We sell electric guitars to players who want something other than the usual shapes, and our range has none with a vibrato arm, the lever that bends the pitch of all strings by hand.
Please design one: six strings, an angular and lopsided outline, for stage and home.

1. Volume: 300 a year, for at least five years.
2. Strings: 648 mm scale, standard tuning, steel strings of 0.25 to 1.17 mm that pull 460 N together. Players also fit sets that pull 430 to 580 N.
3. Arm: it lowers the top string by at least two semitones and raises it by at least one. The full drop takes 50 N or less at the hand. The arm survives 60 N. Pitch returns within 5 cents.
4. The arm comes off by hand, and stays where the player leaves it.
5. Set-up with hand tools, strings on: height over fret 12 from 1.5 to 2.5 mm, each string's sounding length over a range of 5 mm, neck bow by 1.5 mm either way.
6. A bright and a warm sound, alone or together, chosen in mid-song. Each can be silenced. Volume and tone controls. The output takes a 6.35 mm mono plug that reaches 30 mm below its panel.
7. Mass: 4 kg at most.
8. It fits our case with the arm off: 1,100 × 400 mm inside.
9. It hangs on an ordinary strap. Each strap point takes 200 N.
10. A worn neck can be replaced without refinishing the body.
11. Climate: 5 to 40 °C, 30 to 70% humidity, sweat.
12. Works cost: €900 or less. Tooling: €10,000 or less in all.
13. We have a woodworking shop with CNC routers, presses, a spray booth and benches for fretting and wiring. Nearby job shops cast, stamp, cut, fold, turn, mill, mould, heat-treat and plate. The music trade's parts suppliers deliver small lots.

---

**What the strings and the hand ask for**

1. The top string carries about 70 N. Over its 810 mm from anchor to tuner it gives 200,000 × 0.049 / 810 = 12.1 N/mm. Two semitones down means 14.5 N less, or 1.2 mm of slack. One semitone up needs 0.7 mm. The top string changes pitch least, so it sets the arm's travel.

**Staying near 4 kg**

2. The body is mahogany, 42 mm thick, with two chambers 36 mm deep. They remove about 1 dm³, or 0.6 kg. A solid body would bring the guitar to about 4.6 kg. A solid body 10 mm thinner would save the same, but the vibrato's spring needs a well 38 mm deep.

3. All cavities open to the front, and one 2.5 mm phenolic laminate pickguard closes the chambers. A glued wooden top would need its own press work and a second way in to the wiring. The pickguard also carries the electrics, so they are wired on the bench. An f-hole opens the bass chamber.

**A neck that comes off and can be straightened**

4. A glued neck fails the replacement need, so four 4 mm wood screws hold a maple neck in a pocket 16 mm deep. The strings pull about 27 mm above the middle of the pocket's end wall: 580 × 27 = 16 N m with the heaviest set. The two outer screws, 63 mm from that wall, then take about 125 N each. A steel plate spreads their heads.

5. Damp and dry seasons bow wood both ways, so a one-way rod is not enough. I use the standard two-way truss rod, 440 × 6 × 9 mm, under a 6 mm rosewood fingerboard. Its 4 mm hex socket lies under a small cover on the headstock.

6. The tuners stand three a side, 35 mm apart. Six in a row would add 3 × 35 mm and make the guitar about 1,130 mm long, too long for the case. The headstock leans back 12°, which holds the strings down in the nut without string guides that would add friction.

**A vibrato that lets the pitch come back**

7. The lever tips on a knife edge. A 4 mm hinge pin at a friction of 0.15 would hold back 0.15 × 470 N × 2 mm = 140 N mm. Against about 57 N m/rad from spring and strings, that leaves 0.03 mm of string, over 4 cents on the top string and about 7 on the next, more than the allowance. Here a 60° edge of case-hardened 16MnCr5 stands in a 90° groove, 0.7 mm deep, in the lever's bend. The groove's closed ends leave 0.1 mm a side.

8. Lever, upright and string anchor are one piece of 3 mm S235, bent and then case-hardened. At the groove 2.3 mm remains: 580 N × 11.8 mm / (68.5 × 2.3² / 6) = about 113 MPa.

9. One compression spring under the lever balances the strings. It gives 16 N/mm and is pressed 7 mm: 112 N × 47.2 / 11.8 = 448 N of string pull. A screw moves its cup from 1 mm lower to 3.2 mm higher, for 385 to 650 N. At the highest setting and full drop the spring is about 17 mm long, against 14.9 mm solid.

10. The lever drops 6.85° to the floor of its rout and lifts 4.05° until the upright meets the vibrato plate. That gives 1.4 mm of slack and 0.8 mm of stretch.

11. The arm is 5 mm 42CrMo4 rod, hardened. With 60 N at the middle of its tip, 162 mm out, its 4.95 mm stem sees 60 × 162 / 11.9 = about 820 MPa, too much for mild steel. It plugs into a socket whose solid 21 mm bore takes the leverage, while two spring jaws below only grip.

12. The strings move about 1.9 mm over the bridge. On a plain saddle at a friction of 0.2, a 7° bend could hold back 2.4% of the tension. Brass rollers of 5 mm on 2 mm axles hold back less than half of that. The nut's slots have round bottoms and curve toward each tuner.

13. The folded bridge channel rests on two threaded posts. Their tops are slotted, so a screwdriver sets the height under full pull. Each saddle has its own screw.

**Two sounds, one plug**

14. One pickup sits near the neck for a warm sound, one near the bridge for a bright one. Each has one coil round six steel poles, which stand over a ferrite bar magnet. A three-way toggle selects, and a slide switch silences each pickup. One knob sets volume, the other tone. Single coils pick up some mains hum; whether that will do on stage is still to be asked.

**Making 300 a year with little tooling**

- Body, neck, fingerboard, pickguard, rod cover, bobbin plates: CNC routed. Inside corners follow the cutter.
- Flat metal plates, pickup bases: laser-cut, each from one thickness, and drilled where needed.
- Lever, bridge channel, pickup surrounds: laser-cut and bent; the lever's groove is then milled. A cast bridge would need a die that this volume hardly repays.
- Knife-edge plate: milled, hardened, ground.
- Rollers, posts, bushings, spring cup, arm socket, strap buttons: turned from bar.
- Nut: sawn from acrylic strip and slotted with ball cutters.
- Knobs: moulded, the one mould in the design, with draft and even walls.
- Bought: tuners (15:1), truss rod, fret wire, switches, pots, jack, magnets, screws.

**Order of assembly**

1. Bed the truss rod, set two locating pins and glue on the fingerboard. Fit dots, frets, nut, cover and tuners.
2. Solder the surrounds to the pickup bases, wind the coils and fit them.
3. Mount the electrics on the pickguard and wire them.
4. Swing the lever into the vibrato plate, slide in the knife-edge plate from the side, then add spring and cup.
5. Press the bridge bushings into the body. Screw on pickguard, vibrato, neck and strap buttons.
6. Set the bridge on its posts, string and tune. Fit knobs and arm.

**Check against the brief**

- Scale and string sets: met. 648 mm; 385 to 650 N balanced. In a 580 N set the fifth string is just over 1 mm thick and would jam in a 1 mm nut slot, so its slot is 1.5 mm wide, cut with the same cutter as the sixth string's.
- Pitch range: the drop is met by calculation. 1.4 mm takes 17 N off 70 N, about 2.4 semitones. The raise is not sure: 0.8 mm gives 1.1 as drawn, but the knife-edge plate can sit 0.15 mm too far back in its screw holes, which leaves 0.9. The slot behind the upright must be made wider.
- Hand force: met by calculation, about 33 N, or 36 N with a 580 N set. The spring adds 90 N × 47 mm and the strings lose an estimated 220 N × 11.8 mm, over about 210 mm.
- 60 N on the arm: to be tested. The arm's 820 MPa is close to the 900 MPa at which 42CrMo4 usually yields, so a harder temper must be specified; the socket's clamping and the bending of the vibrato plate under its spring must still be worked out.
- Return within 5 cents: to be tested. Friction in nut and rollers remains, and its effect in cents has to be calculated for each string.
- Arm comes off and stays put: to be tested. The jaws should give 35 N mm against 23 N mm from the arm's weight.
- String height: met, 1.0 to 4.2 mm at fret 12.
- Sounding length: met, 6 mm per saddle.
- Neck bow: missed for now. I estimate 1 to 1.9 mm either way, so a stiff piece of maple, and perhaps an average one, may fall short of 1.5 mm. The maple must be sorted by a bending test before routing; the stiffer pieces go to our other guitars. The test's limit has still to be found on trial necks, which must also show that enough pieces pass. The model below lacks this limit, and that holds up its release.
- Sounds and plug: met, with 36 mm of depth under the jack.
- Mass: not yet sure, even with picked boards. With mahogany of 0.6 kg/dm³ the pieces add up to an estimated 3.97 kg, and paint, strings and wire bring that to about 4.05 kg, just too much. So the body boards are weighed, and only those of 0.57 kg/dm³ or less are used. The routed body then weighs at most 3.216 × 0.57 = 1.83 kg instead of 1.93 kg, and the guitar 4.05 − 0.1 = 3.95 kg. Heavier maple could use up the 0.05 kg left, so the necks need a weight limit too.
- Case: met, 1,026 × 369 mm.
- Strap points: to be tested. Each screw has 21 mm in the wood.
- Neck replacement: met, four screws. The price is a gap of 0.1 mm a side in the pocket, visible up close.
- Climate: to be tested. Paint, varnish and plating protect most parts, and the two-way rod corrects the neck. The springs are drawn in bare steel and need a coating against sweat.
- Cost and tooling: not costed; both need quotes before release. Laser-cut and turned parts, bought units and a single mould serve both.
- Volume: not shown. The processes above need only one mould, for the knobs, but the shop's hours per guitar are missing, and the costing must show whether 3,000 knobs over five years repay it.

design.py (build123d, millimetres) builds the pieces and their assembly, and ends with product, the parts list, where each made piece names the folder of its shop programs. Its other words: bodies: what moves as one, the first standing still; joins: how the copies of a body hold; joints: a tree, each at 0 in the pose drawn; stops: copies that meet at the end of a range; couples: gears, screws, belts and cables; springs: their two ends; cables: drawn only; order: each copy with the way it comes from, and how far; show: about six seconds of the product at work; stands: false if it is held, hung or bolted down; in_place: wound, tied or threaded where it sits; yearly: how many are made in a year; spec: the ratings, loads, sizes and flows of such a product; turn: leaves its place by turning. Part 1 of 2:

FILE: design.py
"""Shield-shaped semi-hollow electric guitar with a floating vibrato.

Sizes lie in the guitar's own axes: x toward the treble side, y from the end of the scale toward the nut,
z out of the body's face. STAND turns the guitar upright. Outlines are corners (x, y, radius).
"""
from math import cos, radians, sin, tan

from build123d import *


SCALE = 648
STAND = Pos(0, 0, 190.4) * Rot(90, 0, 0)
UP, DOWN = (Align.CENTER, Align.CENTER, Align.MIN), (Align.CENTER, Align.CENTER, Align.MAX)

# Screw holes: pilots in wood (diameter, depth) and countersunk holes (diameter, head)
GUARD_PILOT, VIBRATO_PILOT, BUTTON_PILOT, NECK_PILOT, TUNER_PILOT, COVER_PILOT = (2.1, 11), (2.5, 22), (2.5, 22), (2.8, 22), (1.6, 6), (1.4, 7)
GUARD_SINK, VIBRATO_SINK, BUTTON_SINK, NECK_SINK = (3.6, 6), (4.4, 7), (3.8, 7), (4.8, 8)
NECK_HOLE, SMALL_HOLE = 4.5, 2.9

# Body
BODY_T = 42
BODY_OUTLINE = [(-36.5, 249, 4), (-50, 209.5, 60), (-116.5, 193.5, 4), (-181, -115, 50), (0, -177.9, 25), (207, -144.5, 35),
                (105, 162, 4), (50, 177.5, 85), (28, 226, 30), (28, 249, 8)]
STEP_W, STEP_H, COVE_R, BEAD_R, EDGE_R = 5.5, 3.5, 2, 1, 3
CHAMBER_DEPTH, ROUT_DEPTH, POCKET_DEPTH = 36, 22, 16
VIBRATO_DEPTH, WELL_DEPTH, SPRING_WELL, SOCKET_WELL = 15, 38, 28, 20  # the floor under the vibrato is the lever's stop
LIP_END = 220  # the treble side ends 2 mm thick at the neck, not in a feather edge
BASS_CHAMBER = [(-40, 157, 9), (-72, 157, 9), (-94, 110, 20), (-104, 38, 50), (-128, -45, 20), (-121, -88, 12), (-54, -108, 10),
                (-52, 8, 9), (-40, 26, 9)]
TREBLE_CHAMBER = [(52, 140, 9), (54, -118, 10), (134, -108, 10), (140, -80, 12), (106, 14, 20), (108, 54, 20), (70, 128, 9)]
EARTH_Y = -70  # channel for the vibrato's earth wire
NECK_SCREWS = [(x, y) for x in (-16, 16) for y in (186, 234)]
NECK_PLATE = (48, 62, 2.5)
NECK_PLATE_Y = (NECK_SCREWS[0][1] + NECK_SCREWS[1][1]) / 2
BUTTON_H, FELT_T = 12, 1.5
BUTTON_SEATS = [Pos(1.7, -176.94, -BODY_T / 2) * Rot(90, 0, 0), Pos(-52, 190, -BODY_T) * Rot(180, 0, 0)]

# Pickguard
GUARD_T, GUARD_BEVEL = 2.5, 1
GUARD_OUTLINE = [(-24, 208.5, 0), (-45, 193.5, 50), (-89.5, 180.5, 32), (-150, -90.5, 30), (0.5, -149, 25), (169, -115.5, 28),
                 (89, 136, 40), (51, 155, 90), (24, 186, 0)]
GUARD_SCREWS = [(-83, 161), (-37, 186), (33.5, 160.5), (81.5, 124), (116, 19), (148, -100), (-2, -135), (-133, -78.5), (-112, 39)]
F_OUTER = [(-74.5, 90), (-70.5, 83), (-64, 79.5), (-58, 82), (-55.7, 89), (-60, 96.7), (-69, 100.3), (-82.5, 94), (-90.5, 81),
           (-94.8, 62), (-96.3, 45), (-99.3, 24.5), (-103.3, 10)]
F_WAIST = [(-100.7, 5.3), (-94, 4.3), (-85.5, -1), (-78.8, -10.5), (-76.6, -26), (-77.8, -40.5), (-83.2, -53.5), (-93, -65)]
F_FOOT = [(-96.7, -58.5), (-105, -55.3), (-112, -58.7), (-114.6, -66), (-111.5, -73.5), (-103, -77), (-92.3, -74.3), (-81.6, -62.7),
          (-73.6, -46), (-71.4, -26), (-73.6, -5), (-79.5, 13.5), (-86.8, 34), (-89, 53.5), (-87.5, 68.5), (-82.5, 82)]

# Neck and fingerboard
NECK_TOP, BOARD_T, BOARD_R = 9.5, 6, 305
NUT_W, END_W, BOARD_END, END_R = 44.5, 58, 170.5, 4.5
NUT_T, NUT_H = 5, 8
NUT_SLOPE, NUT_KNEE, NUT_BEND_R = 4, 2.7, 10  # each slot falls from the front face, then curves toward its post
NUT_SLOTS = (1.5, 1.5, 1, 1, 1, 1)  # round-bottomed; the fifth string is over 1 thick in a 580 N set, and the plain strings' slots are as wide as the smallest ball cutter
BOARD_PINS, BOARD_PIN, BOARD_PIN_HOLE, BOARD_PIN_SUNK = [(-12, 630), (12, 198)], (2, 6), 2.05, 3.5  # locate the board in the glue press
BACK_DEPTH, BACK_TAPER, BACK_AXIS, FLARE_R = 15, 0.005, 3, 38  # oval back that flares into heel and head
SHAFT_FROM, SHAFT_TO, FLARE_L = 292, 641, 44
FRETS, FRET_W, FRET_H, TANG_H, SLOT_DEPTH = 22, 2.4, 1.1, 1.7, 2
FRET_SLOT_W = 0.6  # the standard sawn slot for fret wire whose tang is 0.9 over its barbs
TANG_W = FRET_SLOT_W + 0.06
DOT_D, DOT_HOLE, DOT_T, DOT_FRETS = 4, 4.1, 2, (3, 5, 7, 9, 12, 15, 17, 19, 21)
HEAD_ANGLE, HEAD_T = 12, 18
HEAD_Y = SCALE + NUT_T
HEAD = Pos(0, HEAD_Y, NECK_TOP) * Rot(-HEAD_ANGLE, 0, 0)
HEAD_FLARE, SIDE_X, SIDE_Y, SIDE_L, SIDE_ANGLE = 3, 34.2, 24, 149, 2.5
HEAD_CROWN = [(27, 176, 35), (8.5, 188.3, 10), (0, 183.8, 6.5)]
SLOT_W, SLOT_IN, SLOT_FROM, SLOT_TO = 17, 16.8, 21, 111.5  # from the side, and along it
RAMP_W, RAMP_START, RAMP_ANGLE = 16, -2, 38
POST_FIRST, POST_PITCH, POST_D, POST_L, TUNER_SCREW = 30.5, 35, 6, 28, 12.5
WAIST, WAIST_R, POST_HOLE = 7, 2, (POST_D + 0.3, POST_L + 0.5)
WORM_AT, WORM_PITCH, GEAR_W, TUNER_RATIO = (5, 6), 1.57, 2.4, 15
COVER_T, COVER_L, COVER_W, COVER_TIP = 2, 44, 31, 12.6
COVER_SCREWS = [(-10.7, 5), (10.7, 5), (0, 40)]
ROD_L, ROD_W, ROD_H, ROD_FROM = 440, 6, 9, 220  # the standard two-way truss rod, flush with the neck's face
ROD_D, ROD_Z, BAR_L, BAR_T, BLOCK_L, TRUSS_NUT_D, TRUSS_NUT_L = 4.4, NECK_TOP - 6, 425, 3, 12, 7, 14
KEY_FLATS, KEY_DEPTH = 4.05, 6  # for a 4 mm hex key
CHANNEL_W, ACCESS_W, ACCESS_L, ACCESS_DEPTH = ROD_W + 0.2, 8, 41, 10  # room for the rod, its nut and the key's short leg

# Strings and bridge
GAUGES = (1.17, 0.91, 0.66, 0.43, 0.33, 0.25)
SPACING, NUT_SPACING, NUT_ACTION, BRIDGE_ACTION = 10.5, 7.2, 0.4, 3.1
BRIDGE = Pos(0, -3, 6.5) * Rot(0, 0, 3.2)  # set back and slanted, so that each string intonates near the middle of its saddle's travel
BRIDGE_L, BRIDGE_W, BRIDGE_H, BRIDGE_T, POST_SPAN, LEAD_Z = 84, 19, 8.5, 1.5, 75, 4.8
SADDLE_D, SADDLE_SETS = 7, (-0.6, -0.4, 0.2, -1.1, -0.5, -0.1)  # the strings are 5 to 1.6 longer than the scale
ROLLER_D, ROLLER_W, GROOVE_R, GROOVE_DEPTH, AXLE_D = 5, 2.8, 0.75, 0.4, 2
WHEEL_D, WHEEL_T, STUD_L, BUSHING_D, BUSHING_L = 12, 2.5, 16, 9, 16
POST_PIN_H, DRIVER_SLOT = 3.5, (1, 1.5)  # a screwdriver sets the height under full string pull
BUSHING_HOLE, PIN_HOLE, LEAD_HOLE, ROLLER_BORE = 8.9, 5.4, 2.6, 2.1

# Vibrato: its origin is the foot of the string plate's front face, on the pickguard
VIBRATO = Pos(0, -103, GUARD_T)
PLATE_T, LEVER_T, LEVER_W, LEVER_L, SEAT_R = 2, 3, 68.5, 58.5, 3
PLATE_HALF = [(49, -14, 12), (51, 12, 80), (45.8, 76.2, 46)]
PLATE_SCREWS = [(s * x, y) for s in (-1, 1) for x, y in ((17.3, 67), (43, 20), (40.7, -5.5))]
FULCRUM_SCREWS = [(x, 13.5) for x in (-28, 0, 28)]
SLOT_REAR, SLOT_FRONT, LIP_Z, LIP_L, ANCHOR_Z = -3.6, 2.7, 8, 13, 5
LEVER_Z, FULCRUM_L, FULCRUM_W, FULCRUM_T, KNIFE_L, KNIFE_R, BEVEL_ANGLE = -7.5, 20.5, 65, 4, 6, 1, 60
VEE_DEPTH, VEE_L, FULCRUM_ANGLE = 0.7, FULCRUM_W + 0.2, 30  # 90 degree groove in the bend: it faces the load, and its ends locate the knife edge
PIVOT = (0, SEAT_R - (SEAT_R + VEE_DEPTH) * cos(radians(FULCRUM_ANGLE)), LEVER_Z + SEAT_R - (SEAT_R + VEE_DEPTH) * sin(radians(FULCRUM_ANGLE)))
VEE = Pos(PIVOT) * Rot(FULCRUM_ANGLE - 90, 0, 0)
SPRING_Y, SOCKET_X, SOCKET_D, SOCKET_H = 47, 21.3, 9.5, 13.5
SPRING_D, SPRING_WIRE, SPRING_L, SPRING_Z = 24, 2.7, 26, LEVER_Z - LEVER_T
SPRING_COILS, SPRING_FREE, CUP_T, CUP_H = 3.5, 33, 2, 9  # 16 N/mm, with ground ends, preloaded to balance the strings' pull
SPIGOT_R = SPRING_D / 2 - SPRING_WIRE - 0.3
SPRING_HOLE, SOCKET_HOLE, STRING_HOLE = 6.5, 8.2, 2.4
FLANGE_D, FLANGE_T, FLANGE_FLATS, SOCKET_TAIL, SOCKET_BORE = 14, 3, 12, 8, 5
JAW_D, JAW_BORE, JAW_END, SLIT_W, COLLET_D, COLLET_L = 6.5, 4.9, 22, 3, 4.2, 1.5  # two spring jaws with a lip, which the arm spreads 0.14 each
STEM_D, STEM_FROM, STEM_TO, NOSE_L = 4.95, 17.5, 40, 4.5
# Ground on the arm (radius, height): a lead-in, a head that snaps past the lip, the neck that it grips, a shoulder, and the journal
STEM = [(2, 0), (2.25, 2), (2.25, 2.5), (2.2, 2.9), (2.2, NOSE_L), (2.4, NOSE_L), (2.4, STEM_FROM - 0.5), (STEM_D / 2, STEM_FROM), (STEM_D / 2, STEM_TO)]
ARM_DEPTH = SOCKET_H + JAW_END - COLLET_L + NOSE_L
ARM_D, ARM_H, ARM_KNEE, ARM_END, ARM_BEND, ARM_SWING, ARM_R, KNEE_R = 5, ARM_DEPTH + 45, 85, 72, 17.5, -19, 7.5, 30
TIP_L, TIP_D = 38, 10.2
TIP_THREAD, TIP_TAP, TIP_DRILL = 12, 13.5, 16  # M5; the tip is screwed tight against the thread's run-out

# Pickups: each has its origin on top of its base plate
PICKUP_Z, PICKUP_L, PICKUP_W, PICKUP_H, SURROUND_T = -8.3, 71, 18.5, 21.8, 1.5
PICKUPS = [Pos(-0.3, 128.3, PICKUP_Z) * Rot(0, 0, -7.3), Pos(0, 40, PICKUP_Z)]
POLE_D, POLE_L, POLE_PITCH, EAR_X = 5, 16, 10.3, 39.8
BASE_T, BOBBIN_T, MAGNET, LEAD_X = 2.5, 1.5, (58, 12, 6), 31.5
POLE_HOLE, BUSH_HOLE = 5.05, 4.5
EAR_SPRING_D, EAR_SPRING_WIRE, EAR_SPRING_COILS, EAR_SPRING_FREE = 4.2, 0.5, 7, 12
COIL_Z, COIL_H = MAGNET[2] + BOBBIN_T, PICKUP_H - MAGNET[2] - 2 * BOBBIN_T

# Controls
SWITCH_PLATE = Pos(79, 65.3, GUARD_T) * Rot(0, 0, 17.5)
HEX_X, HEX_Y, HEX_TIP, HEX_T, HEX_SCREW = 22.7, 18.5, 27.3, 1.5, 20.3
SLIDES = [Pos(0, 7.7), Pos(0, -7.7)]
SLIDE_SCREW, SLIDE_WINDOW, SLIDER_L, SLIDE_TRAVEL = 14.25, (12.7, 6.8), 6, 5.5
TOGGLE, JACK = Pos(-61.2, 145.2), Pos(120.5, -85)
POT_SPAN, LUG_X, LUG_PITCH, LUG_Z = 42.8, -17, 7.5, -3
POTS = [Pos(97.8, -11.3) * Rot(0, 0, 17) * Pos(0, -k * POT_SPAN) for k in (0, 1)]
LOCK_T, SHAFT_D, SHAFT_L, SHAFT_TEETH = 0.5, 6, 15, 18  # lock washers under the pickguard; the standard split, serrated pot shaft
KNOB_D, KNOB_H, KNOB_BOSS, KNOB_BORE = 26.5, 13, 4, 11
KNOB_Z = SHAFT_L - LOCK_T - KNOB_BORE


def half_width(y):
    return (NUT_W + (END_W - NUT_W) * max(SCALE - y, 0) / (SCALE - BOARD_END)) / 2


def board_z(x):
    return NECK_TOP + BOARD_T - BOARD_R + (BOARD_R**2 - x**2) ** 0.5


def fret_y(n):
    return SCALE / 2 ** (n / 12)


def back_oval(y):
    """Half width and depth of the oval that shapes the back of the neck."""
    heel, head = (max(s, 0) ** 2 / (2 * FLARE_R) for s in (SHAFT_FROM - y, y - SHAFT_TO))
    return half_width(y) + 1 + heel + 2.5 * head, BACK_AXIS + BACK_DEPTH + BACK_TAPER * (SHAFT_TO - y) + heel + head


def side(s):
    """Foot of the headstock's treble (1) or bass (-1) side, with y along that side."""
    return Pos(s * SIDE_X, SIDE_Y) * Rot(0, 0, -s * SIDE_ANGLE)


def ramp(s):
    """Where a slot's string ramp leaves the headstock's face, with y down the ramp."""
    return HEAD * side(s) * Pos(-s * SLOT_IN, RAMP_START) * Rot(-RAMP_ANGLE, 0, 0)


def axle_z(x):
    """Height of a roller's axle over the foot of its saddle; the strings follow the fingerboard's radius."""
    return round(board_z(x) + FRET_H + BRIDGE_ACTION - ROLLER_D / 2 + GROOVE_DEPTH - BRIDGE.position.Z - BRIDGE_T, 1)


STRING_X = [SPACING * (k - 2.5) for k in range(6)]
NOTCHES = [(x := NUT_SPACING * (k - 2.5), board_z(x) + FRET_H + NUT_ACTION + g / 2) for k, g in enumerate(GAUGES)]
DOT_Y = {n: (fret_y(n - 1) + fret_y(n)) / 2 for n in DOT_FRETS}
DOTS = [(-16 - (SCALE - y) * 0.0085, y) for y in DOT_Y.values()] + [(-7.2, DOT_Y[12])]
TUNERS = [HEAD * side(s) * Pos(0, POST_FIRST + k * POST_PITCH, -HEAD_T / 2) * Rot(0, 90 - 90 * s, 0)
          for s, row in ((-1, (0, 1, 2)), (1, (2, 1, 0))) for k in row]
TUNER_SCREWS = [t * Pos(0, y) * Rot(0, 90, 0) for t in TUNERS for y in (-TUNER_SCREW, TUNER_SCREW)]
PIN_SEATS = [Pos(x, y, NECK_TOP) for x, y in BOARD_PINS]
BRIDGE_POSTS = [tuple((BRIDGE * Pos(s * POST_SPAN / 2, 0)).position)[:2] for s in (-1, 1)]
EARS = [p * Pos(x, 0) for p in PICKUPS for x in (-EAR_X, EAR_X)]
POLES = [Pos(POLE_PITCH * (k - 2.5), 0) for k in range(6)]


def flat(place):
    """That place, dropped onto the plane z = 0."""
    return Pos(0, 0, -place.position.Z) * place


def rounded(corners):
    with BuildSketch() as shape:
        with BuildLine():
            FilletPolyline([c[:2] for c in corners], radius=[c[2] for c in corners], close=True)
        make_face()
    return shape.sketch.face() if shape.sketch.face().normal_at().Z > 0 else -shape.sketch.face()


def mirrored(half):
    return half + [(-x, y, r) for x, y, r in reversed(half) if x]


def turned(*profile):
    """A solid of revolution about z, from its corners (radius, z)."""
    with BuildPart() as piece:
        with BuildSketch(Plane.XZ):
            Polygon(*profile, align=None)
        revolve(axis=Axis.Z)
    return piece.part


def pilot(d, depth):
    Hole(d / 2, depth)


def countersink(d, head):
    CounterSinkHole(d / 2, head / 2, counter_sink_angle=90)


def ring(outer, bore, height):
    return turned((bore / 2, 0), (outer / 2, 0), (outer / 2, height), (bore / 2, height))


# ---------------------------------------------------------------- wood and pickguard

def neck_plan(end, play=0):
    half = [(END_W / 2 + play, BOARD_END - play, END_R + play), (NUT_W / 2 + play, SCALE, 0)]
    return rounded(mirrored(half + [(NUT_W / 2 + play, end, 0)] * (end > SCALE)))


def neck_pocket():
    with BuildSketch() as pocket:
        add(neck_plan(SCALE, 0.1))
        with Locations((0, LIP_END)):
            Rectangle(42, 40, align=Align.MIN)
    return pocket.sketch


def head_plan():
    corner = (side(1) * Pos(0, SIDE_L)).position
    return rounded(mirrored([(NUT_W / 2, 0, 0), (NUT_W / 2, HEAD_FLARE + 10, 22), (SIDE_X, SIDE_Y, 1), (corner.X, corner.Y, 1.5), *HEAD_CROWN]))


def head_slots():
    with BuildSketch() as slots:
        with Locations([side(s) * Pos(-s * SLOT_IN, (SLOT_FROM + SLOT_TO) / 2) for s in (-1, 1)]):
            SlotCenterToCenter(SLOT_TO - SLOT_FROM, SLOT_W, rotation=90)
    return slots.sketch


def vibrato_window():
    return flat(VIBRATO) * rounded(mirrored([(LEVER_W / 2 + 1.75, -5, 5), (LEVER_W / 2 + 1.75, LEVER_L + 2, 16)]))


def body_face():
    """The raised face inside the moulded step."""
    with BuildSketch() as face:
        add(rounded(BODY_OUTLINE))
        offset(amount=-STEP_W - 1.5, kind=Kind.INTERSECTION)
        offset(amount=1.5)
    return face.sketch


def body_routs():
    """Room for the pickups and for the wires that run to the chambers"""
    with BuildSketch() as routs:
        with Locations(flat(PICKUPS[0]) * Pos(2, 0)):
            RectangleRounded(130, 26, 5)
        with Locations(flat(PICKUPS[1]) * Pos(10, 0)):
            RectangleRounded(112, 26, 5)
        with Locations((45, EARTH_Y)):
            SlotOverall(44, 9)
    return routs.sketch


def vibrato_well():
    """Room for the spring and the arm's socket"""
    with BuildSketch() as well:
        for x, d in ((0, SPRING_WELL), (SOCKET_X, SOCKET_WELL)):
            with Locations(flat(VIBRATO) * Pos(x, SPRING_Y)):
                Circle(d / 2)
    return well.sketch


def make_body():
    with BuildPart() as body:
        extrude(rounded(BODY_OUTLINE).moved(Pos(0, 0, -BODY_T)), BODY_T - STEP_H)
        fillet(body.edges().filter_by(Plane.XY), EDGE_R)
        extrude(body_face().moved(Pos(0, 0, -STEP_H)), STEP_H)
        fillet(body.faces().filter_by(Plane.XY).sort_by(Axis.Z)[1].inner_wires()[0].edges(), COVE_R)
        fillet(body.faces().sort_by(Axis.Z)[-1].edges(), BEAD_R)
        extrude(neck_pocket(), -POCKET_DEPTH, mode=Mode.SUBTRACT)
        extrude(body_routs(), -ROUT_DEPTH, mode=Mode.SUBTRACT)
        extrude([rounded(BASS_CHAMBER), rounded(TREBLE_CHAMBER)], -CHAMBER_DEPTH, mode=Mode.SUBTRACT)
        extrude(vibrato_window(), -VIBRATO_DEPTH, mode=Mode.SUBTRACT)
        extrude(vibrato_well(), -WELL_DEPTH, mode=Mode.SUBTRACT)
        with Locations(BRIDGE_POSTS):
            Hole(BUSHING_HOLE / 2, BUSHING_L)
        with Locations(GUARD_SCREWS):
            pilot(*GUARD_PILOT)
        with Locations(flat(VIBRATO)), Locations(PLATE_SCREWS):
            pilot(*VIBRATO_PILOT)
        with Locations(NECK_SCREWS):
            Hole(NECK_HOLE / 2)
        with Locations(BUTTON_SEATS):
            pilot(*BUTTON_PILOT)
    return body.part


def f_hole():
    with BuildSketch() as hole:
        with BuildLine():
            outer, waist = Spline(F_OUTER), Spline(F_WAIST)
            Spline(F_OUTER[-1], F_WAIST[0], tangents=(outer % 1, waist % 0))
            Spline(F_WAIST[-1], *F_FOOT, F_OUTER[0])
        make_face()
    return hole.sketch


def guard_windows():
    with BuildSketch() as windows:
        add(vibrato_window())
        with Locations([flat(p) for p in PICKUPS]):
            RectangleRounded(PICKUP_L + 1, PICKUP_W + 1, 2 * SURROUND_T + 0.5)
        with Locations(flat(SWITCH_PLATE)):
            RectangleRounded(38, 30, 2)
        with Locations(TOGGLE):
            Circle(12.2 / 2)
        with Locations(JACK):
            Circle(9.7 / 2)
        with Locations(POTS):
            Circle(8.2 / 2)
        with Locations(BRIDGE_POSTS):
            Circle(7 / 2)
    return windows.sketch


GUARD_HOLES = [flat(p) for p in (*EARS, *(SWITCH_PLATE * Pos(0, y) for y in (-HEX_SCREW, HEX_SCREW)))]


def make_pickguard():
    with BuildPart() as guard:
        with BuildSketch():
            add(rounded(GUARD_OUTLINE))
            add(f_hole(), mode=Mode.SUBTRACT)
        extrude(amount=GUARD_T)
        chamfer(guard.edges().group_by(Axis.Z)[-1], GUARD_BEVEL)
        extrude([neck_plan(SCALE, 0.3), *guard_windows().faces()], GUARD_T, dir=(0, 0, 1), mode=Mode.SUBTRACT)
        with Locations(GUARD_HOLES):
            Hole(SMALL_HOLE / 2)
        with Locations(Pos(0, 0, GUARD_T)), Locations(GUARD_SCREWS):
            countersink(*GUARD_SINK)
        with Locations(VIBRATO), Locations(PLATE_SCREWS):
            Hole(VIBRATO_SINK[0] / 2)
    return guard.part

def rod_pockets():
    """The truss rod's channel and the room for its nut, each with its depth"""
    with BuildSketch(Plane.XY.offset(NECK_TOP)) as channel, Locations((0, ROD_FROM + BAR_L / 2)):
        SlotCenterToCenter(BAR_L, CHANNEL_W, rotation=90)
    with BuildSketch(Plane.XY.offset(NECK_TOP)) as access, Locations((0, ROD_FROM + BAR_L + ACCESS_L / 2)):
        RectangleRounded(ACCESS_W, ACCESS_L, 2.2)
    return (channel.sketch, ROD_H), (access.sketch, ACCESS_DEPTH)

def make_neck():
    first, last = SHAFT_FROM - FLARE_L, SHAFT_TO + FLARE_L
    with BuildPart() as waste:
        for y in (first + (last - first) * k / 72 for k in range(73)):
            with BuildSketch(Plane.XZ.offset(-y)), Locations((0, NECK_TOP + BACK_AXIS)):
                Ellipse(*back_oval(y))
        oval = loft(mode=Mode.PRIVATE)
        with Locations((0, (first + last) / 2, NECK_TOP + 1)):
            Box(80, last - first, 34, align=DOWN)
        add(oval, mode=Mode.SUBTRACT)
    with BuildPart() as neck:
        extrude(neck_plan(HEAD_Y).moved(Pos(0, 0, NECK_TOP)), -NECK_TOP - POCKET_DEPTH)
        extrude(HEAD * head_plan(), -HEAD_T)
        add(waste.part, mode=Mode.SUBTRACT)
        extrude(HEAD * head_slots(), -HEAD_T, mode=Mode.SUBTRACT)
        for s in (-1, 1):
            with BuildSketch(Plane(ramp(s) * Rot(-90, 0, 0))), Locations((0, -RAMP_W)):
                SlotOverall(2 * RAMP_W, RAMP_W, rotation=90)
            extrude(amount=30, mode=Mode.SUBTRACT)
        for outline, depth in rod_pockets():
            extrude(outline, -depth, mode=Mode.SUBTRACT)
        with Locations(PIN_SEATS):
            pilot(BOARD_PIN_HOLE, BOARD_PIN_SUNK)
        with Locations(Pos(0, 0, -POCKET_DEPTH)), Locations(NECK_SCREWS):
            pilot(*NECK_PILOT)
        with Locations([t * Rot(0, 90, 0) for t in TUNERS]):
            pilot(*POST_HOLE)
        with Locations(TUNER_SCREWS):
            pilot(*TUNER_PILOT)
        with Locations(HEAD), Locations(COVER_SCREWS):
            pilot(*COVER_PILOT)
    return neck.part


def board_curve(below, mode):
    """The cylinder that lies so far below the playing face."""
    with Locations((0, 0, NECK_TOP + BOARD_T - BOARD_R)):
        Cylinder(BOARD_R - below, 3 * SCALE, rotation=(90, 0, 0), mode=mode)


def fret_slots(numbers, width, depth):
    with BuildPart() as slots:
        with Locations([(0, fret_y(n), NECK_TOP) for n in numbers]):
            Box(END_W + 2, width, BOARD_T + 1, align=UP)
        board_curve(depth, Mode.SUBTRACT)
        board_curve(-0.2, Mode.INTERSECT)
    return slots.part


def make_fingerboard():
    with BuildPart() as board:
        extrude(neck_plan(SCALE).moved(Pos(0, 0, NECK_TOP)), BOARD_T + 1)
        board_curve(0, Mode.INTERSECT)
        add(fret_slots(range(1, FRETS + 1), FRET_SLOT_W, SLOT_DEPTH), mode=Mode.SUBTRACT)
        with Locations([(x, y, board_z(x)) for x, y in DOTS]):
            Hole(DOT_HOLE / 2, DOT_T)
        with Locations(PIN_SEATS):
            pilot(BOARD_PIN_HOLE, BOARD_PIN[1] / 2)
    return board.part


def make_fret(n):
    """Fret wire, bought curved to the board, cut to its width and bevelled at 35 degrees."""
    y, crown = fret_y(n), NECK_TOP + BOARD_T
    w, z = half_width(y), board_z(half_width(y))
    with BuildPart() as fret:
        with BuildSketch(Plane.YZ.shift_origin((0, y, crown))) as section:
            with BuildLine():
                bead = ThreePointArc((-FRET_W / 2, 0), (0, FRET_H), (FRET_W / 2, 0))
                Line(bead @ 0, bead @ 1)
            make_face()
        axis = Axis((0, 0, crown - BOARD_R), (0, 1, 0))
        revolve(section.sketch.rotate(axis, -7), axis, 14)
        add(fret_slots([n], TANG_W, TANG_H))
        with BuildSketch(Plane.XZ.offset(-y)) as ends:
            add(rounded(mirrored([(w, z - SLOT_DEPTH, 0), (w, z + 0.1, 0), (w - 4 * tan(radians(35)), z + 4.1, 0)])))
        extrude(ends.sketch, FRET_W, both=True, mode=Mode.INTERSECT)
    return fret.part


def make_dot():
    with BuildPart() as dot:
        Cylinder(DOT_D / 2, DOT_T, align=DOWN)
    return dot.part


def string_run(k):
    """The middle of a string from the nut's front face, over the knee in its slot, round its post and through the hole in it."""
    (x, z), r, up = NOTCHES[k], WAIST_R + GAUGES[k] / 2, 1 if k > 2 else -1
    waist = TUNERS[k] * Pos(WAIST - POST_L, 0)
    return [Vector(x, SCALE, z), Vector(x, SCALE + NUT_KNEE, z - NUT_KNEE * tan(radians(NUT_SLOPE))),
            *[(waist * Pos(u, v, up * w)).position for u, v, w in ((1.5, 0, r + 0.4), (0.5, r, r), (0, r, 0), (0, -r - 1, 0))]]


def nut_slot(k):
    """The line of the centres of a slot's round bottom, from just before the nut to just behind it."""
    front, knee, post = (p + Vector(0, -SCALE, (NUT_SLOTS[k] - GAUGES[k]) / 2 - NECK_TOP) for p in string_run(k)[:3])
    before, behind = (knee + (end - knee).normalized() * NUT_T for end in (front, post))
    with BuildLine() as line:
        FilletPolyline(before, knee, behind, radius=NUT_BEND_R)
    return line.wire()


def make_nut():
    """Its slots are rubbed with graphite when the guitar is strung."""
    slots = [nut_slot(k) for k in range(6)]
    with BuildPart() as nut:
        Box(NUT_W, NUT_T, NUT_H + 1, align=(Align.CENTER, Align.MIN, Align.MIN))
        with Locations((0, 0, NUT_H - BOARD_R)):
            Cylinder(BOARD_R, 4 * NUT_T, rotation=(90, 0, 0), mode=Mode.INTERSECT)
        for path, width in zip(slots, NUT_SLOTS):
            with BuildSketch(Plane(path @ 0, x_dir=(-1, 0, 0), z_dir=path % 0)), Locations((0, 1.5)):
                SlotCenterToCenter(3, width, rotation=90)
            sweep(path=path, mode=Mode.SUBTRACT)
    return nut.part


def cover_outline():
    return rounded(mirrored([(COVER_W / 2, 0.5, 0.5), (COVER_TIP / 2, COVER_L, 0.5)]))


def make_rod_cover():
    with BuildPart() as cover:
        extrude(cover_outline(), COVER_T)
        with Locations(COVER_SCREWS):
            Hole(2.5 / 2)
    return cover.part


def make_neck_plate():
    with BuildPart() as plate:
        with BuildSketch():
            RectangleRounded(*NECK_PLATE[:2], 5)
        extrude(amount=NECK_PLATE[2])
        with Locations([(x, y - NECK_PLATE_Y, NECK_PLATE[2]) for x, y in NECK_SCREWS]):
            countersink(*NECK_SINK)
    return plate.part


def make_strap_button():
    with BuildPart() as button:
        with BuildSketch(Plane.XZ):
            add(rounded([(0, 0, 0), (6, 0, 0), (6, 1.5, 0), (3, 4.7, 1.8), (7, 7.7, 1), (7, BUTTON_H, 3), (0, BUTTON_H, 0)]))
        revolve(axis=Axis.Z)
        with Locations((0, 0, BUTTON_H)):
            countersink(*BUTTON_SINK)
    return button.part


def make_felt_washer():
    return ring(12, 4, FELT_T)


# ---------------------------------------------------------------- bridge

def make_bridge_channel():
    with BuildPart() as channel:
        Box(BRIDGE_L, BRIDGE_W, BRIDGE_H, align=UP)
        with Locations((0, 0, BRIDGE_T)):
            Box(BRIDGE_L, BRIDGE_W - 2 * BRIDGE_T, BRIDGE_H, align=UP, mode=Mode.SUBTRACT)
        fillet(channel.edges().filter_by(Axis.X).group_by(Axis.Z)[0], 2 * BRIDGE_T)
        fillet(channel.edges().filter_by(Axis.X).group_by(Axis.Z)[1], BRIDGE_T)
        with GridLocations(POST_SPAN, 0, 2, 1):
            Hole(PIN_HOLE / 2)
        with Locations([Pos(x, 0, LEAD_Z) * Rot(90, 0, 0) for x in STRING_X]):
            Hole(LEAD_HOLE / 2)
    return channel.part


def make_saddle(x):
    axle = axle_z(x)
    with BuildPart() as saddle:
        Cylinder(SADDLE_D / 2, axle + 2, align=UP)
        with Locations((0, 0, axle - ROLLER_D / 2 - 0.3)):
            Box(ROLLER_W + 0.2, SADDLE_D + 1, ROLLER_D + 1, align=UP, mode=Mode.SUBTRACT)
        with Locations(Pos(0, 0, LEAD_Z - BRIDGE_T) * Rot(90, 0, 0)):
            Hole(2.5 / 2)
        with Locations(Pos(0, 0, axle) * Rot(0, 90, 0)):
            Hole(AXLE_D / 2)
    return saddle.part


def make_roller():
    with BuildPart() as roller:
        Cylinder(ROLLER_D / 2, ROLLER_W)
        Torus(ROLLER_D / 2 - GROOVE_DEPTH + GROOVE_R, GROOVE_R, mode=Mode.SUBTRACT)
        Hole(ROLLER_BORE / 2)
    return roller.part


def make_bridge_post():
    """M5 stud with a knurled thumbwheel, and a slotted pin that stands in the channel."""
    end = -WHEEL_T - STUD_L
    with BuildPart() as post:
        add(turned((0, end), (1.9, end), (2.5, end + 0.6), (2.5, -WHEEL_T - 2), (1.9, -WHEEL_T - 2), (1.9, -WHEEL_T), (WHEEL_D / 2, -WHEEL_T),
                   (WHEEL_D / 2, 0), (2.5, 0), (2.5, POST_PIN_H - 0.3), (2.2, POST_PIN_H), (0, POST_PIN_H)))
        with Locations((0, 0, POST_PIN_H)):
            Box(DRIVER_SLOT[0], WHEEL_D, DRIVER_SLOT[1], align=DOWN, mode=Mode.SUBTRACT)
    return post.part


def make_bushing():  # knurled outside, M5 inside
    return turned((2.5, 0), (2.5, -BUSHING_L), (BUSHING_D / 2 - 0.4, -BUSHING_L), (BUSHING_D / 2, 1 - BUSHING_L), (BUSHING_D / 2, 0))


# ---------------------------------------------------------------- vibrato

def make_vibrato_plate():
    with BuildPart() as plate:
        with BuildSketch():
            add(rounded(mirrored([(0, -18, 250), *PLATE_HALF])))
            with Locations((0, (SLOT_REAR + SLOT_FRONT) / 2)):
                RectangleRounded(LEVER_W + 1.5, SLOT_FRONT - SLOT_REAR, 0.5, mode=Mode.SUBTRACT)
        extrude(amount=PLATE_T)
        with Locations((0, SPRING_Y), *FULCRUM_SCREWS):
            Hole(4.3 / 2)
        with Locations((SOCKET_X, SPRING_Y)):
            Hole(12 / 2)
        with Locations(Pos(0, 0, PLATE_T)), Locations(PLATE_SCREWS):
            countersink(*VIBRATO_SINK)
    return plate.part


def make_fulcrum_plate():
    _, y, z = PIVOT
    with BuildPart() as fulcrum:
        with BuildSketch(Plane.YZ):
            add(rounded([(y, z, 0), (KNIFE_L, z, 0), (KNIFE_L, -FULCRUM_T, KNIFE_R), (FULCRUM_L, -FULCRUM_T, 0), (FULCRUM_L, 0, 0),
                         (y - z / tan(radians(BEVEL_ANGLE)), 0, 0)]))
        extrude(amount=FULCRUM_W / 2, both=True)
        with Locations(FULCRUM_SCREWS):
            Hole(4 / 2)
    return fulcrum.part


def lever_plan():
    return rounded(mirrored([(0, -LIP_L - 0.5, 100), (LEVER_W / 2, 2.5 - LIP_L, 2), (LEVER_W / 2, LEVER_L, 15)]))


def vee_groove():
    with BuildPart() as groove:
        with BuildSketch(Plane.YZ):
            Polygon((0, 0), (2, 2), (-2, 2), align=None)
        extrude(amount=VEE_L / 2, both=True)
        with BuildSketch(Plane.YZ.offset(VEE_L / 2)):
            Polygon((0, 0), (0, 2), (-2, 2), align=None)
        end = revolve(axis=Axis((VEE_L / 2, 0, 0), (0, 0, 1)), revolution_arc=180)
        mirror(end, Plane.YZ)
    return groove.part


def make_string_plate():
    """Lever, upright and lip, bent from one blank."""
    outer, end = SEAT_R + LEVER_T, -LIP_L - 1
    with BuildPart() as plate:
        with BuildSketch(Plane.YZ):
            add(rounded([(LEVER_L + 1, LEVER_Z, 0), (0, LEVER_Z, SEAT_R), (0, LIP_Z + LEVER_T, outer), (end, LIP_Z + LEVER_T, 0),
                         (end, LIP_Z, 0), (-LEVER_T, LIP_Z, SEAT_R), (-LEVER_T, SPRING_Z, outer), (LEVER_L + 1, SPRING_Z, 0)]))
        extrude(amount=LEVER_W, both=True)
        extrude(lever_plan(), 20, both=True, mode=Mode.INTERSECT)
        add(VEE * vee_groove(), mode=Mode.SUBTRACT)
        with Locations((0, SPRING_Y)):
            Hole(SPRING_HOLE / 2)
        with Locations((SOCKET_X, SPRING_Y)):
            Hole(SOCKET_HOLE / 2)
        with Locations([Pos(x, 0, ANCHOR_Z) * Rot(90, 0, 0) for x in STRING_X]):
            Hole(STRING_HOLE / 2, LEVER_T + 1)
    return plate.part


def make_vibrato_spring():
    return ring(SPRING_D, SPRING_D - 2 * SPRING_WIRE, SPRING_L)


def make_spring_cup():
    return turned((2, 0), (SPRING_D / 2, 0), (SPRING_D / 2, CUP_T), (SPIGOT_R, CUP_T), (SPIGOT_R, CUP_H - 1), (SPIGOT_R - 1, CUP_H), (2, CUP_H))


def make_arm_socket():
    """Nutted to the lever by its M8 x 1 tail. The solid bore takes the arm's leverage; the jaws below it only grip."""
    r, bore, lip = SOCKET_D / 2, SOCKET_BORE / 2, COLLET_L - JAW_END
    with BuildPart() as socket:
        add(turned((COLLET_D / 2, -JAW_END), (JAW_D / 2, -JAW_END), (JAW_D / 2, -SOCKET_TAIL), (4, 0.75 - SOCKET_TAIL), (4, 0), (FLANGE_D / 2, 0),
                   (FLANGE_D / 2, FLANGE_T), (r, FLANGE_T), (r, SOCKET_H - 1), (r - 1, SOCKET_H), (bore + 0.4, SOCKET_H), (bore, SOCKET_H - 0.4),
                   (bore, -SOCKET_TAIL), (JAW_BORE / 2, -SOCKET_TAIL), (JAW_BORE / 2, lip), (COLLET_D / 2, lip)))
        Box(FLANGE_FLATS, FLANGE_D + 1, 3 * JAW_END, mode=Mode.INTERSECT)
        with BuildSketch(Plane.XZ), Locations((0, -JAW_END)):
            SlotOverall(2 * (JAW_END - SOCKET_TAIL), SLIT_W, rotation=90)
        extrude(amount=JAW_D, both=True, mode=Mode.SUBTRACT)
    return socket.part


ARM_TIP = Pos(0, ARM_KNEE, ARM_H) * Rot(0, 0, ARM_BEND) * Pos(0, ARM_END) * Rot(-90, 0, 0)


def make_arm():
    with BuildPart() as arm:
        with BuildLine():
            stem = FilletPolyline((0, 0, 0), (0, 0, ARM_H), (0, ARM_KNEE / 2, ARM_H), radius=ARM_R)
            FilletPolyline(stem @ 1, (0, ARM_KNEE, ARM_H), ARM_TIP.position, radius=KNEE_R)
        with BuildSketch():
            Circle(ARM_D / 2)
        sweep()
        add(turned(*STEM, (ARM_D, STEM_TO), (ARM_D, 0)), mode=Mode.SUBTRACT)
    return arm.part


def make_arm_tip():
    with BuildPart() as tip:
        with BuildSketch(Plane.XZ):
            with BuildLine():
                flank = ThreePointArc((3.5, 0), (TIP_D / 2, TIP_L / 2 - 1), (3.4, TIP_L - 2.4))
                TangentArc(flank @ 1, (1, TIP_L), tangent=flank % 1)
                Polyline((1, TIP_L), (0, TIP_L), (0, 0), flank @ 0)
            make_face()
        revolve(axis=Axis.Z)
        Hole(ARM_D / 2, TIP_TAP)
        Hole(4.2 / 2, TIP_DRILL)
    return tip.part


# ---------------------------------------------------------------- pickups and controls

def make_pickup_base():
    with BuildPart() as base:
        extrude(rounded(mirrored([(PICKUP_L / 2 + 1, -PICKUP_W / 2 - 1, 3), (EAR_X + 6, 0, 4), (PICKUP_L / 2 + 1, PICKUP_W / 2 + 1, 3)])), -BASE_T)
        with GridLocations(2 * EAR_X, 0, 2, 1):
            Hole(2.5 / 2)
        with Locations((LEAD_X, 0)):
            Hole(BUSH_HOLE / 2)
    return base.part


def make_pickup_surround():
    with BuildPart() as surround:
        with BuildSketch():
            RectangleRounded(PICKUP_L, PICKUP_W, 2 * SURROUND_T)
            offset(amount=-SURROUND_T, mode=Mode.SUBTRACT)
        extrude(amount=PICKUP_H)
    return surround.part


def make_bobbin_plate(top):
    with BuildPart() as plate:
        with BuildSketch():
            RectangleRounded(PICKUP_L - 2 * SURROUND_T - 0.2, PICKUP_W - 2 * SURROUND_T - 0.2, SURROUND_T)
            if not top:  # way out for the leads
                with Locations((LEAD_X + 2, 0)):
                    SlotOverall(7, 4, mode=Mode.SUBTRACT)
        extrude(amount=BOBBIN_T)
        with Locations(POLES):
            Hole(POLE_HOLE / 2)
        with GridLocations(4 * POLE_PITCH, 0, 2, 1):
            Hole(2.2 / 2)
    return plate.part


def make_coil():
    with BuildPart() as coil:
        with BuildSketch():
            SlotCenterToCenter(5 * POLE_PITCH, POLE_D + 9.5)
            SlotCenterToCenter(5 * POLE_PITCH, POLE_D, mode=Mode.SUBTRACT)
        extrude(amount=COIL_H)
    return coil.part


def make_lead_bush():
    return turned((1.55, -1), (3.5, -1), (3.5, 0), (2.2, 0), (2.2, 3), (1.55, 3))


def make_pickup_spring():
    return ring(EAR_SPRING_D, EAR_SPRING_D - 2 * EAR_SPRING_WIRE, -PICKUP_Z)


def make_switch_plate():
    with BuildPart() as plate:
        with BuildSketch():
            add(rounded(mirrored([(0, -HEX_TIP, 3), (HEX_X, -HEX_Y, 3), (HEX_X, HEX_Y, 3), (0, HEX_TIP, 3)])))
            with Locations(SLIDES):
                Rectangle(*SLIDE_WINDOW, mode=Mode.SUBTRACT)
        extrude(amount=HEX_T)
        with Locations(SLIDES), GridLocations(2 * SLIDE_SCREW, 0, 2, 1):
            Hole(3.4 / 2)
        with GridLocations(0, 2 * HEX_SCREW, 1, 2):
            Hole(SMALL_HOLE / 2)
    return plate.part


def serration(d):
    with BuildSketch() as section:
        Polygon(*[Vector(d / 2 - 0.3 * (k % 2), 0).rotate(Axis.Z, 180 * k / SHAFT_TEETH) for k in range(2 * SHAFT_TEETH)], align=None)
    return section.sketch

def make_knob():
    """Hat knob, cored from below; the teeth in its boss key it to the pot's shaft, whose split end is spread to set the grip."""
    r = KNOB_D / 2
    with BuildPart() as knob:
        with BuildSketch(Plane.XZ):
            add(rounded([(r, 0, 0), (r - 0.05, 1.2, 0), (8.7, 4.4, 1.5), (7.85, KNOB_H, 1), (5.9, KNOB_H, 0.5), (5.2, KNOB_H - 0.5, 1),
                         (3, KNOB_H - 0.5, 1), (2.2, KNOB_H, 1), (0, KNOB_H, 0), (0, KNOB_BOSS, 0), (4.4, KNOB_BOSS, 0),
                         (4.6, KNOB_BORE, 0.7), (6.3, KNOB_BORE, 0.7), (7, 3.2, 1), (r - 2, 0, 0)]))
        revolve(axis=Axis.Z)
        loft([Pos(0, 0, KNOB_BOSS) * serration(SHAFT_D + 0.05), Pos(0, 0, KNOB_BORE) * serration(SHAFT_D - 0.09)], mode=Mode.SUBTRACT)
        with BuildSketch(Plane(Pos(r - 1.5, 0, 1.9) * Rot(0, 35, 0))):
            Rectangle(2.2, 0.5)
        tick = extrude(amount=0.7, taper=-20, mode=Mode.PRIVATE)
        with PolarLocations(0, 11, 30, 330):  # ticks 0 to 10
            add(tick, mode=Mode.SUBTRACT)
    return knob.part


# ---------------------------------------------------------------- bought parts

PAN_HEADS = {2.2: (4.2, 1.8), 2.5: (5, 2.1), 3: (5.6, 2.4), 4: (8, 3.1)}


def make_screw(d, length, pan=False):
    """Pan-head screw, or countersunk wood screw, with a cross recess."""
    head, top = PAN_HEADS[d] if pan else (2 * d, 0)
    with BuildPart() as screw:
        if pan:
            add(turned((0, -length), (d / 2, -length), (d / 2, 0), (head / 2, 0), (head / 2, top), (0, top)))
            fillet(screw.edges().group_by(Axis.Z)[-1], top / 2)
        else:
            add(turned((0, -length), (d / 2, 1.2 * d - length), (d / 2, -d / 2), (d, 0), (0, 0)))
        with Locations((0, 0, top)), PolarLocations(0, 2, 0, 180):
            Box(head / 2, d / 5, d / 3, align=DOWN, mode=Mode.SUBTRACT)
    return screw.part


def make_hex_nut(d, flats, height):
    with BuildPart() as nut:
        with BuildSketch():
            RegularPolygon(flats / 2, 6, major_radius=False)
            Circle(d / 2, mode=Mode.SUBTRACT)
        extrude(amount=height)
    return nut.part


def make_pin(d, length):
    with BuildPart() as pin:
        Cylinder(d / 2, length, align=UP)
        chamfer(pin.edges().filter_by(GeomType.CIRCLE), d / 10)
    return pin.part


def make_axle():
    r = AXLE_D / 2
    return turned((0, -3), (r - 0.2, -3), (r, -2.8), (r, 1.6), (r + 0.04, 1.7), (r + 0.04, 3), (0, 3))


def make_truss_bar():
    """Flat bar with a right-hand and a left-hand threaded block: it bows either way as the rod between them is turned"""
    with BuildPart() as bar:
        with Locations((0, 0, NECK_TOP - ROD_Z)):
            Box(ROD_W, BAR_L, BAR_T, align=(Align.CENTER, Align.MIN, Align.MAX))
            with Locations((0, 0), (0, BAR_L - BLOCK_L)):
                Box(ROD_W, BLOCK_L, ROD_H, align=(Align.CENTER, Align.MIN, Align.MAX))
        Cylinder(ROD_D / 2 + 0.05, 2 * ROD_L, rotation=(90, 0, 0), mode=Mode.SUBTRACT)
    return bar.part


def make_truss_rod():
    """With its socket nut welded on"""
    with BuildPart() as rod:
        Cylinder(ROD_D / 2, ROD_L, align=UP)
        with Locations((0, 0, ROD_L)):
            Cylinder(TRUSS_NUT_D / 2, TRUSS_NUT_L, align=DOWN)
        with BuildSketch(Plane.XY.offset(ROD_L)):
            RegularPolygon(KEY_FLATS / 2, 6, major_radius=False)
        extrude(amount=-KEY_DEPTH, mode=Mode.SUBTRACT)
    return rod.part


def make_tuner():
    """Mounting plate and gear case; the post lies along x and the key along z."""
    with BuildPart() as tuner:
        Box(9.5, 18.5, 14, align=(Align.MIN, Align.CENTER, Align.CENTER))
        chamfer(tuner.faces().sort_by(Axis.X)[-1].edges(), 1.2)
        with BuildSketch(Plane.YZ):
            RectangleRounded(POST_PITCH - 1, 15, 5)
            with GridLocations(2 * TUNER_SCREW, 0, 2, 1):
                Circle(2.5 / 2, mode=Mode.SUBTRACT)
        extrude(amount=1)
        with Locations(Pos(WORM_AT[0], 0) * Rot(0, 90, 0)):
            Cylinder(4.4, GEAR_W + 0.1, mode=Mode.SUBTRACT)
            Hole(POST_D / 2 + 0.05, WORM_AT[0])
        with Locations(WORM_AT):
            Cylinder(2.85, 4 * WORM_PITCH + 0.1, mode=Mode.SUBTRACT)
            Hole(1.8)
    return tuner.part


def make_tuner_post():
    x = WORM_AT[0]
    with BuildPart() as post:
        add(turned((0, -POST_L), (POST_D / 2, -POST_L), (POST_D / 2, x), (0, x)))
        with Locations((0, 0, WAIST - POST_L)):
            Torus(WAIST_R + 3, 3, mode=Mode.SUBTRACT)
            Cylinder(0.8, POST_D, rotation=(90, 0, 0), mode=Mode.SUBTRACT)
        with BuildSketch(Plane.XY.offset(x)):
            Circle(3.2)
            with PolarLocations(0, TUNER_RATIO, 90):
                Polygon((3.1, -0.38), (3.7, -0.28), (4.1, -0.08), (4.1, 0.08), (3.7, 0.28), (3.1, 0.38), align=None)
        extrude(amount=GEAR_W / 2, both=True)
    return post.part.rotate(Axis.Y, 90)


def make_tuner_key():
    section = (Pos(0, 0.45, -2 * WORM_PITCH) * Circle(2.25)).face()
    turn = Solid.extrude_linear_with_rotation(section, (0, 0, 0), (0, 0, WORM_PITCH), 360)
    with BuildPart() as key:
        with BuildSketch(Plane.YZ), Locations((0, -28)):
            SlotOverall(18, 12)
        extrude(amount=3, both=True)
        fillet([e for f in key.faces().filter_by(Axis.X) for e in f.edges()], 2.5)
        with Locations((0, 0, 7.5)):
            Cylinder(1.75, 32, align=DOWN)
        add([Pos(0, 0, k * WORM_PITCH) * turn for k in range(4)])
    return key.part


def make_slider(play=0, travel=0):
    with BuildPart() as slider:
        Box(SLIDER_L + travel + 2 * play, 5.8 + 2 * play, 6, align=UP)
        Box(SLIDER_L + travel + 2 * play, 5.8 + 2 * play, 2, align=DOWN)
        with Locations((0, 0, play - 2)):
            Box(SLIDER_L + travel + 2 + 2 * play, 8 + 2 * play, 2 + 2 * play, align=DOWN)
    return slider.part


def make_slide_switch():
    with BuildPart() as switch:
        Box(35, 12, 1.5, align=DOWN)
        Box(22, 12, 9, align=DOWN)
        add(make_slider(0.05, SLIDE_TRAVEL - 0.1), mode=Mode.SUBTRACT)
        with GridLocations(2 * SLIDE_SCREW, 0, 2, 1):
            Hole(3 / 2)
        with Locations((0, 0, -9)), GridLocations(6, 0, 3, 1):
            Box(0.6, 2.5, 4, align=DOWN)
    return switch.part


TOGGLE_PIVOT = 2


def make_toggle():
    with BuildPart() as toggle:
        Box(14, 14, 20, align=DOWN)
        Cylinder(12 / 2, 6.5, align=UP)
        with Locations((0, 0, TOGGLE_PIVOT)):
            Sphere(4.05, mode=Mode.SUBTRACT)
            Cylinder(3.2, 5, align=UP, mode=Mode.SUBTRACT)
        with Locations((0, 0, -20)), GridLocations(0, 5, 1, 3):
            Box(2.5, 0.6, 4, align=DOWN)
    return toggle.part


def make_toggle_lever():
    with BuildPart() as lever:
        Sphere(4)
        Cylinder(1.75, 18, align=UP)
    return lever.part


def make_toggle_tip():
    with BuildPart() as tip:
        add(turned((1.75, 12), (2.8, 12), (4, 21), (4, 25), (0, 25), (0, 19), (1.75, 19)))
        fillet(tip.edges().group_by(Axis.Z)[-1], 3.5)
    return tip.part


def pot_rotor(play=0):
    r = SHAFT_D / 2 + play
    return turned((0, -5 - play), (5 + play, -5 - play), (5 + play, play - 3), (r, play - 3), (r, 7), (0, 7))


def make_pot_shaft():
    with BuildPart() as shaft:
        add(pot_rotor())
        extrude(serration(SHAFT_D), SHAFT_L)
        with Locations((0, 0, SHAFT_L)):
            Box(1, 2 * SHAFT_D, 7, align=DOWN, mode=Mode.SUBTRACT)
    return shaft.part


def make_pot():
    with BuildPart() as pot:
        Cylinder(24 / 2, 11, align=DOWN)
        Cylinder(8 / 2, 6.5, align=UP)
        with Locations((LUG_X + 3, 0, LUG_Z)), GridLocations(0, LUG_PITCH, 1, 3):
            Box(10, 4, 0.6, align=UP)
        add(pot_rotor(0.05), mode=Mode.SUBTRACT)
    return pot.part


def make_capacitor():
    half = (POT_SPAN - 2 * LUG_PITCH) / 2 + 2.5
    return turned((0, -half), (0.5, -half), (0.5, -6), (3, -6), (3, 6), (0.5, 6), (0.5, half), (0, half))


def make_jack():
    """Open-frame socket for a 6.35 mm mono plug, with a 3/8-32 bush."""
    with BuildPart() as jack:
        Cylinder(19 / 2, 4, align=DOWN)
        Cylinder(9.5 / 2, 7, align=UP)
        Hole(6.4 / 2)
        with BuildSketch(Plane.YZ):
            Polygon((7, -4), (7, -18), (2.2, -21), (5, -25), (5.6, -25), (3, -21.2), (7.6, -18.3), (7.6, -4), align=None)
        extrude(amount=2.5, both=True)
        with Locations((0, 0, -4)), GridLocations(16, 0, 2, 1):
            Box(0.6, 3, 6, align=DOWN)
    return jack.part


# ---------------------------------------------------------------- places of the copies

ON_GUARD, ON_PLATE = Pos(0, 0, GUARD_T), VIBRATO * Pos(0, 0, PLATE_T)
ALONG_Y, ALONG_X, OVER = Rot(-90, 0, 0), Rot(0, 90, 0), Rot(180, 0, 0)
BACK_PLATE = Pos(0, NECK_PLATE_Y, -BODY_T) * OVER
KEYS = [t * Pos(*WORM_AT) * Rot(0, 180 * (k < 3), 0) for k, t in enumerate(TUNERS)]
SADDLES = [BRIDGE * Pos(x, y, BRIDGE_T) for x, y in zip(STRING_X, SADDLE_SETS)]
ROLLERS = [s * Pos(0, 0, axle_z(x)) * ALONG_X for s, x in zip(SADDLES, STRING_X)]
LEADS = [BRIDGE * Pos(x, -BRIDGE_W / 2, LEAD_Z) * Rot(90, 0, 0) for x in STRING_X]
SOCKET = VIBRATO * Pos(SOCKET_X, SPRING_Y, LEVER_Z)
TRUSS = Pos(0, ROD_FROM, ROD_Z)
ARM = SOCKET * Pos(0, 0, SOCKET_H - ARM_DEPTH) * Rot(0, 0, ARM_SWING)
SPRING = VIBRATO * Pos(0, SPRING_Y, SPRING_Z - SPRING_L)
BALLS = [VIBRATO * Pos(x, -LEVER_T - 2, ANCHOR_Z) for x in STRING_X]
SWITCHES = [SWITCH_PLATE * s for s in SLIDES]
LEVER = TOGGLE * Pos(0, 0, TOGGLE_PIVOT)
LOCKED = Pos(0, 0, -LOCK_T)


def copies(piece, places, shift=Pos()):
    return [STAND * place * shift * piece for place in places]


def pattern(base, points):
    return [base * Pos(*p) for p in points]


if __name__ == "__main__":
    saddles = [make_saddle(x) for x in STRING_X[:3]]
    assembly = Compound(children=[
        STAND * make_body(),  # Body-1
        STAND * make_pickguard(),  # Pickguard-1
        *copies(make_screw(3, 12), pattern(ON_GUARD, GUARD_SCREWS)),  # Guard screw
        STAND * make_neck(),  # Neck-1
        STAND * BACK_PLATE * make_neck_plate(),  # Neck plate-1
        *copies(make_screw(4, 50), pattern(Pos(0, 0, -BODY_T - NECK_PLATE[2]), NECK_SCREWS), OVER),  # Neck screw
        STAND * make_fingerboard(),  # Fingerboard-1
        *copies(make_dot(), [Pos(x, y, board_z(x)) for x, y in DOTS]),  # Dot
        STAND * make_fret(1),  # Fret 1-1
        STAND * make_fret(2),  # Fret 2-1
        STAND * make_fret(3),  # Fret 3-1
        STAND * make_fret(4),  # Fret 4-1
        STAND * make_fret(5),  # Fret 5-1
        STAND * make_fret(6),  # Fret 6-1
        STAND * make_fret(7),  # Fret 7-1
        STAND * make_fret(8),  # Fret 8-1
        STAND * make_fret(9),  # Fret 9-1
        STAND * make_fret(10),  # Fret 10-1
        STAND * make_fret(11),  # Fret 11-1
        STAND * make_fret(12),  # Fret 12-1
        STAND * make_fret(13),  # Fret 13-1
        STAND * make_fret(14),  # Fret 14-1
        STAND * make_fret(15),  # Fret 15-1
        STAND * make_fret(16),  # Fret 16-1
        STAND * make_fret(17),  # Fret 17-1
        STAND * make_fret(18),  # Fret 18-1
        STAND * make_fret(19),  # Fret 19-1
        STAND * make_fret(20),  # Fret 20-1
        STAND * make_fret(21),  # Fret 21-1
        STAND * make_fret(22),  # Fret 22-1
        STAND * Pos(0, SCALE, NECK_TOP) * make_nut(),  # Nut-1
        *copies(make_pin(*BOARD_PIN), PIN_SEATS, Pos(0, 0, -BOARD_PIN_SUNK)),  # Board pin
        STAND * TRUSS * make_truss_bar(),  # Truss bar-1
        STAND * TRUSS * ALONG_Y * make_truss_rod(),  # Truss rod-1
        STAND * HEAD * make_rod_cover(),  # Rod cover-1
        *copies(make_screw(2.2, 6.5, pan=True), pattern(HEAD * Pos(0, 0, COVER_T), COVER_SCREWS)),  # Cover screw
        *copies(make_tuner(), TUNERS),  # Tuner
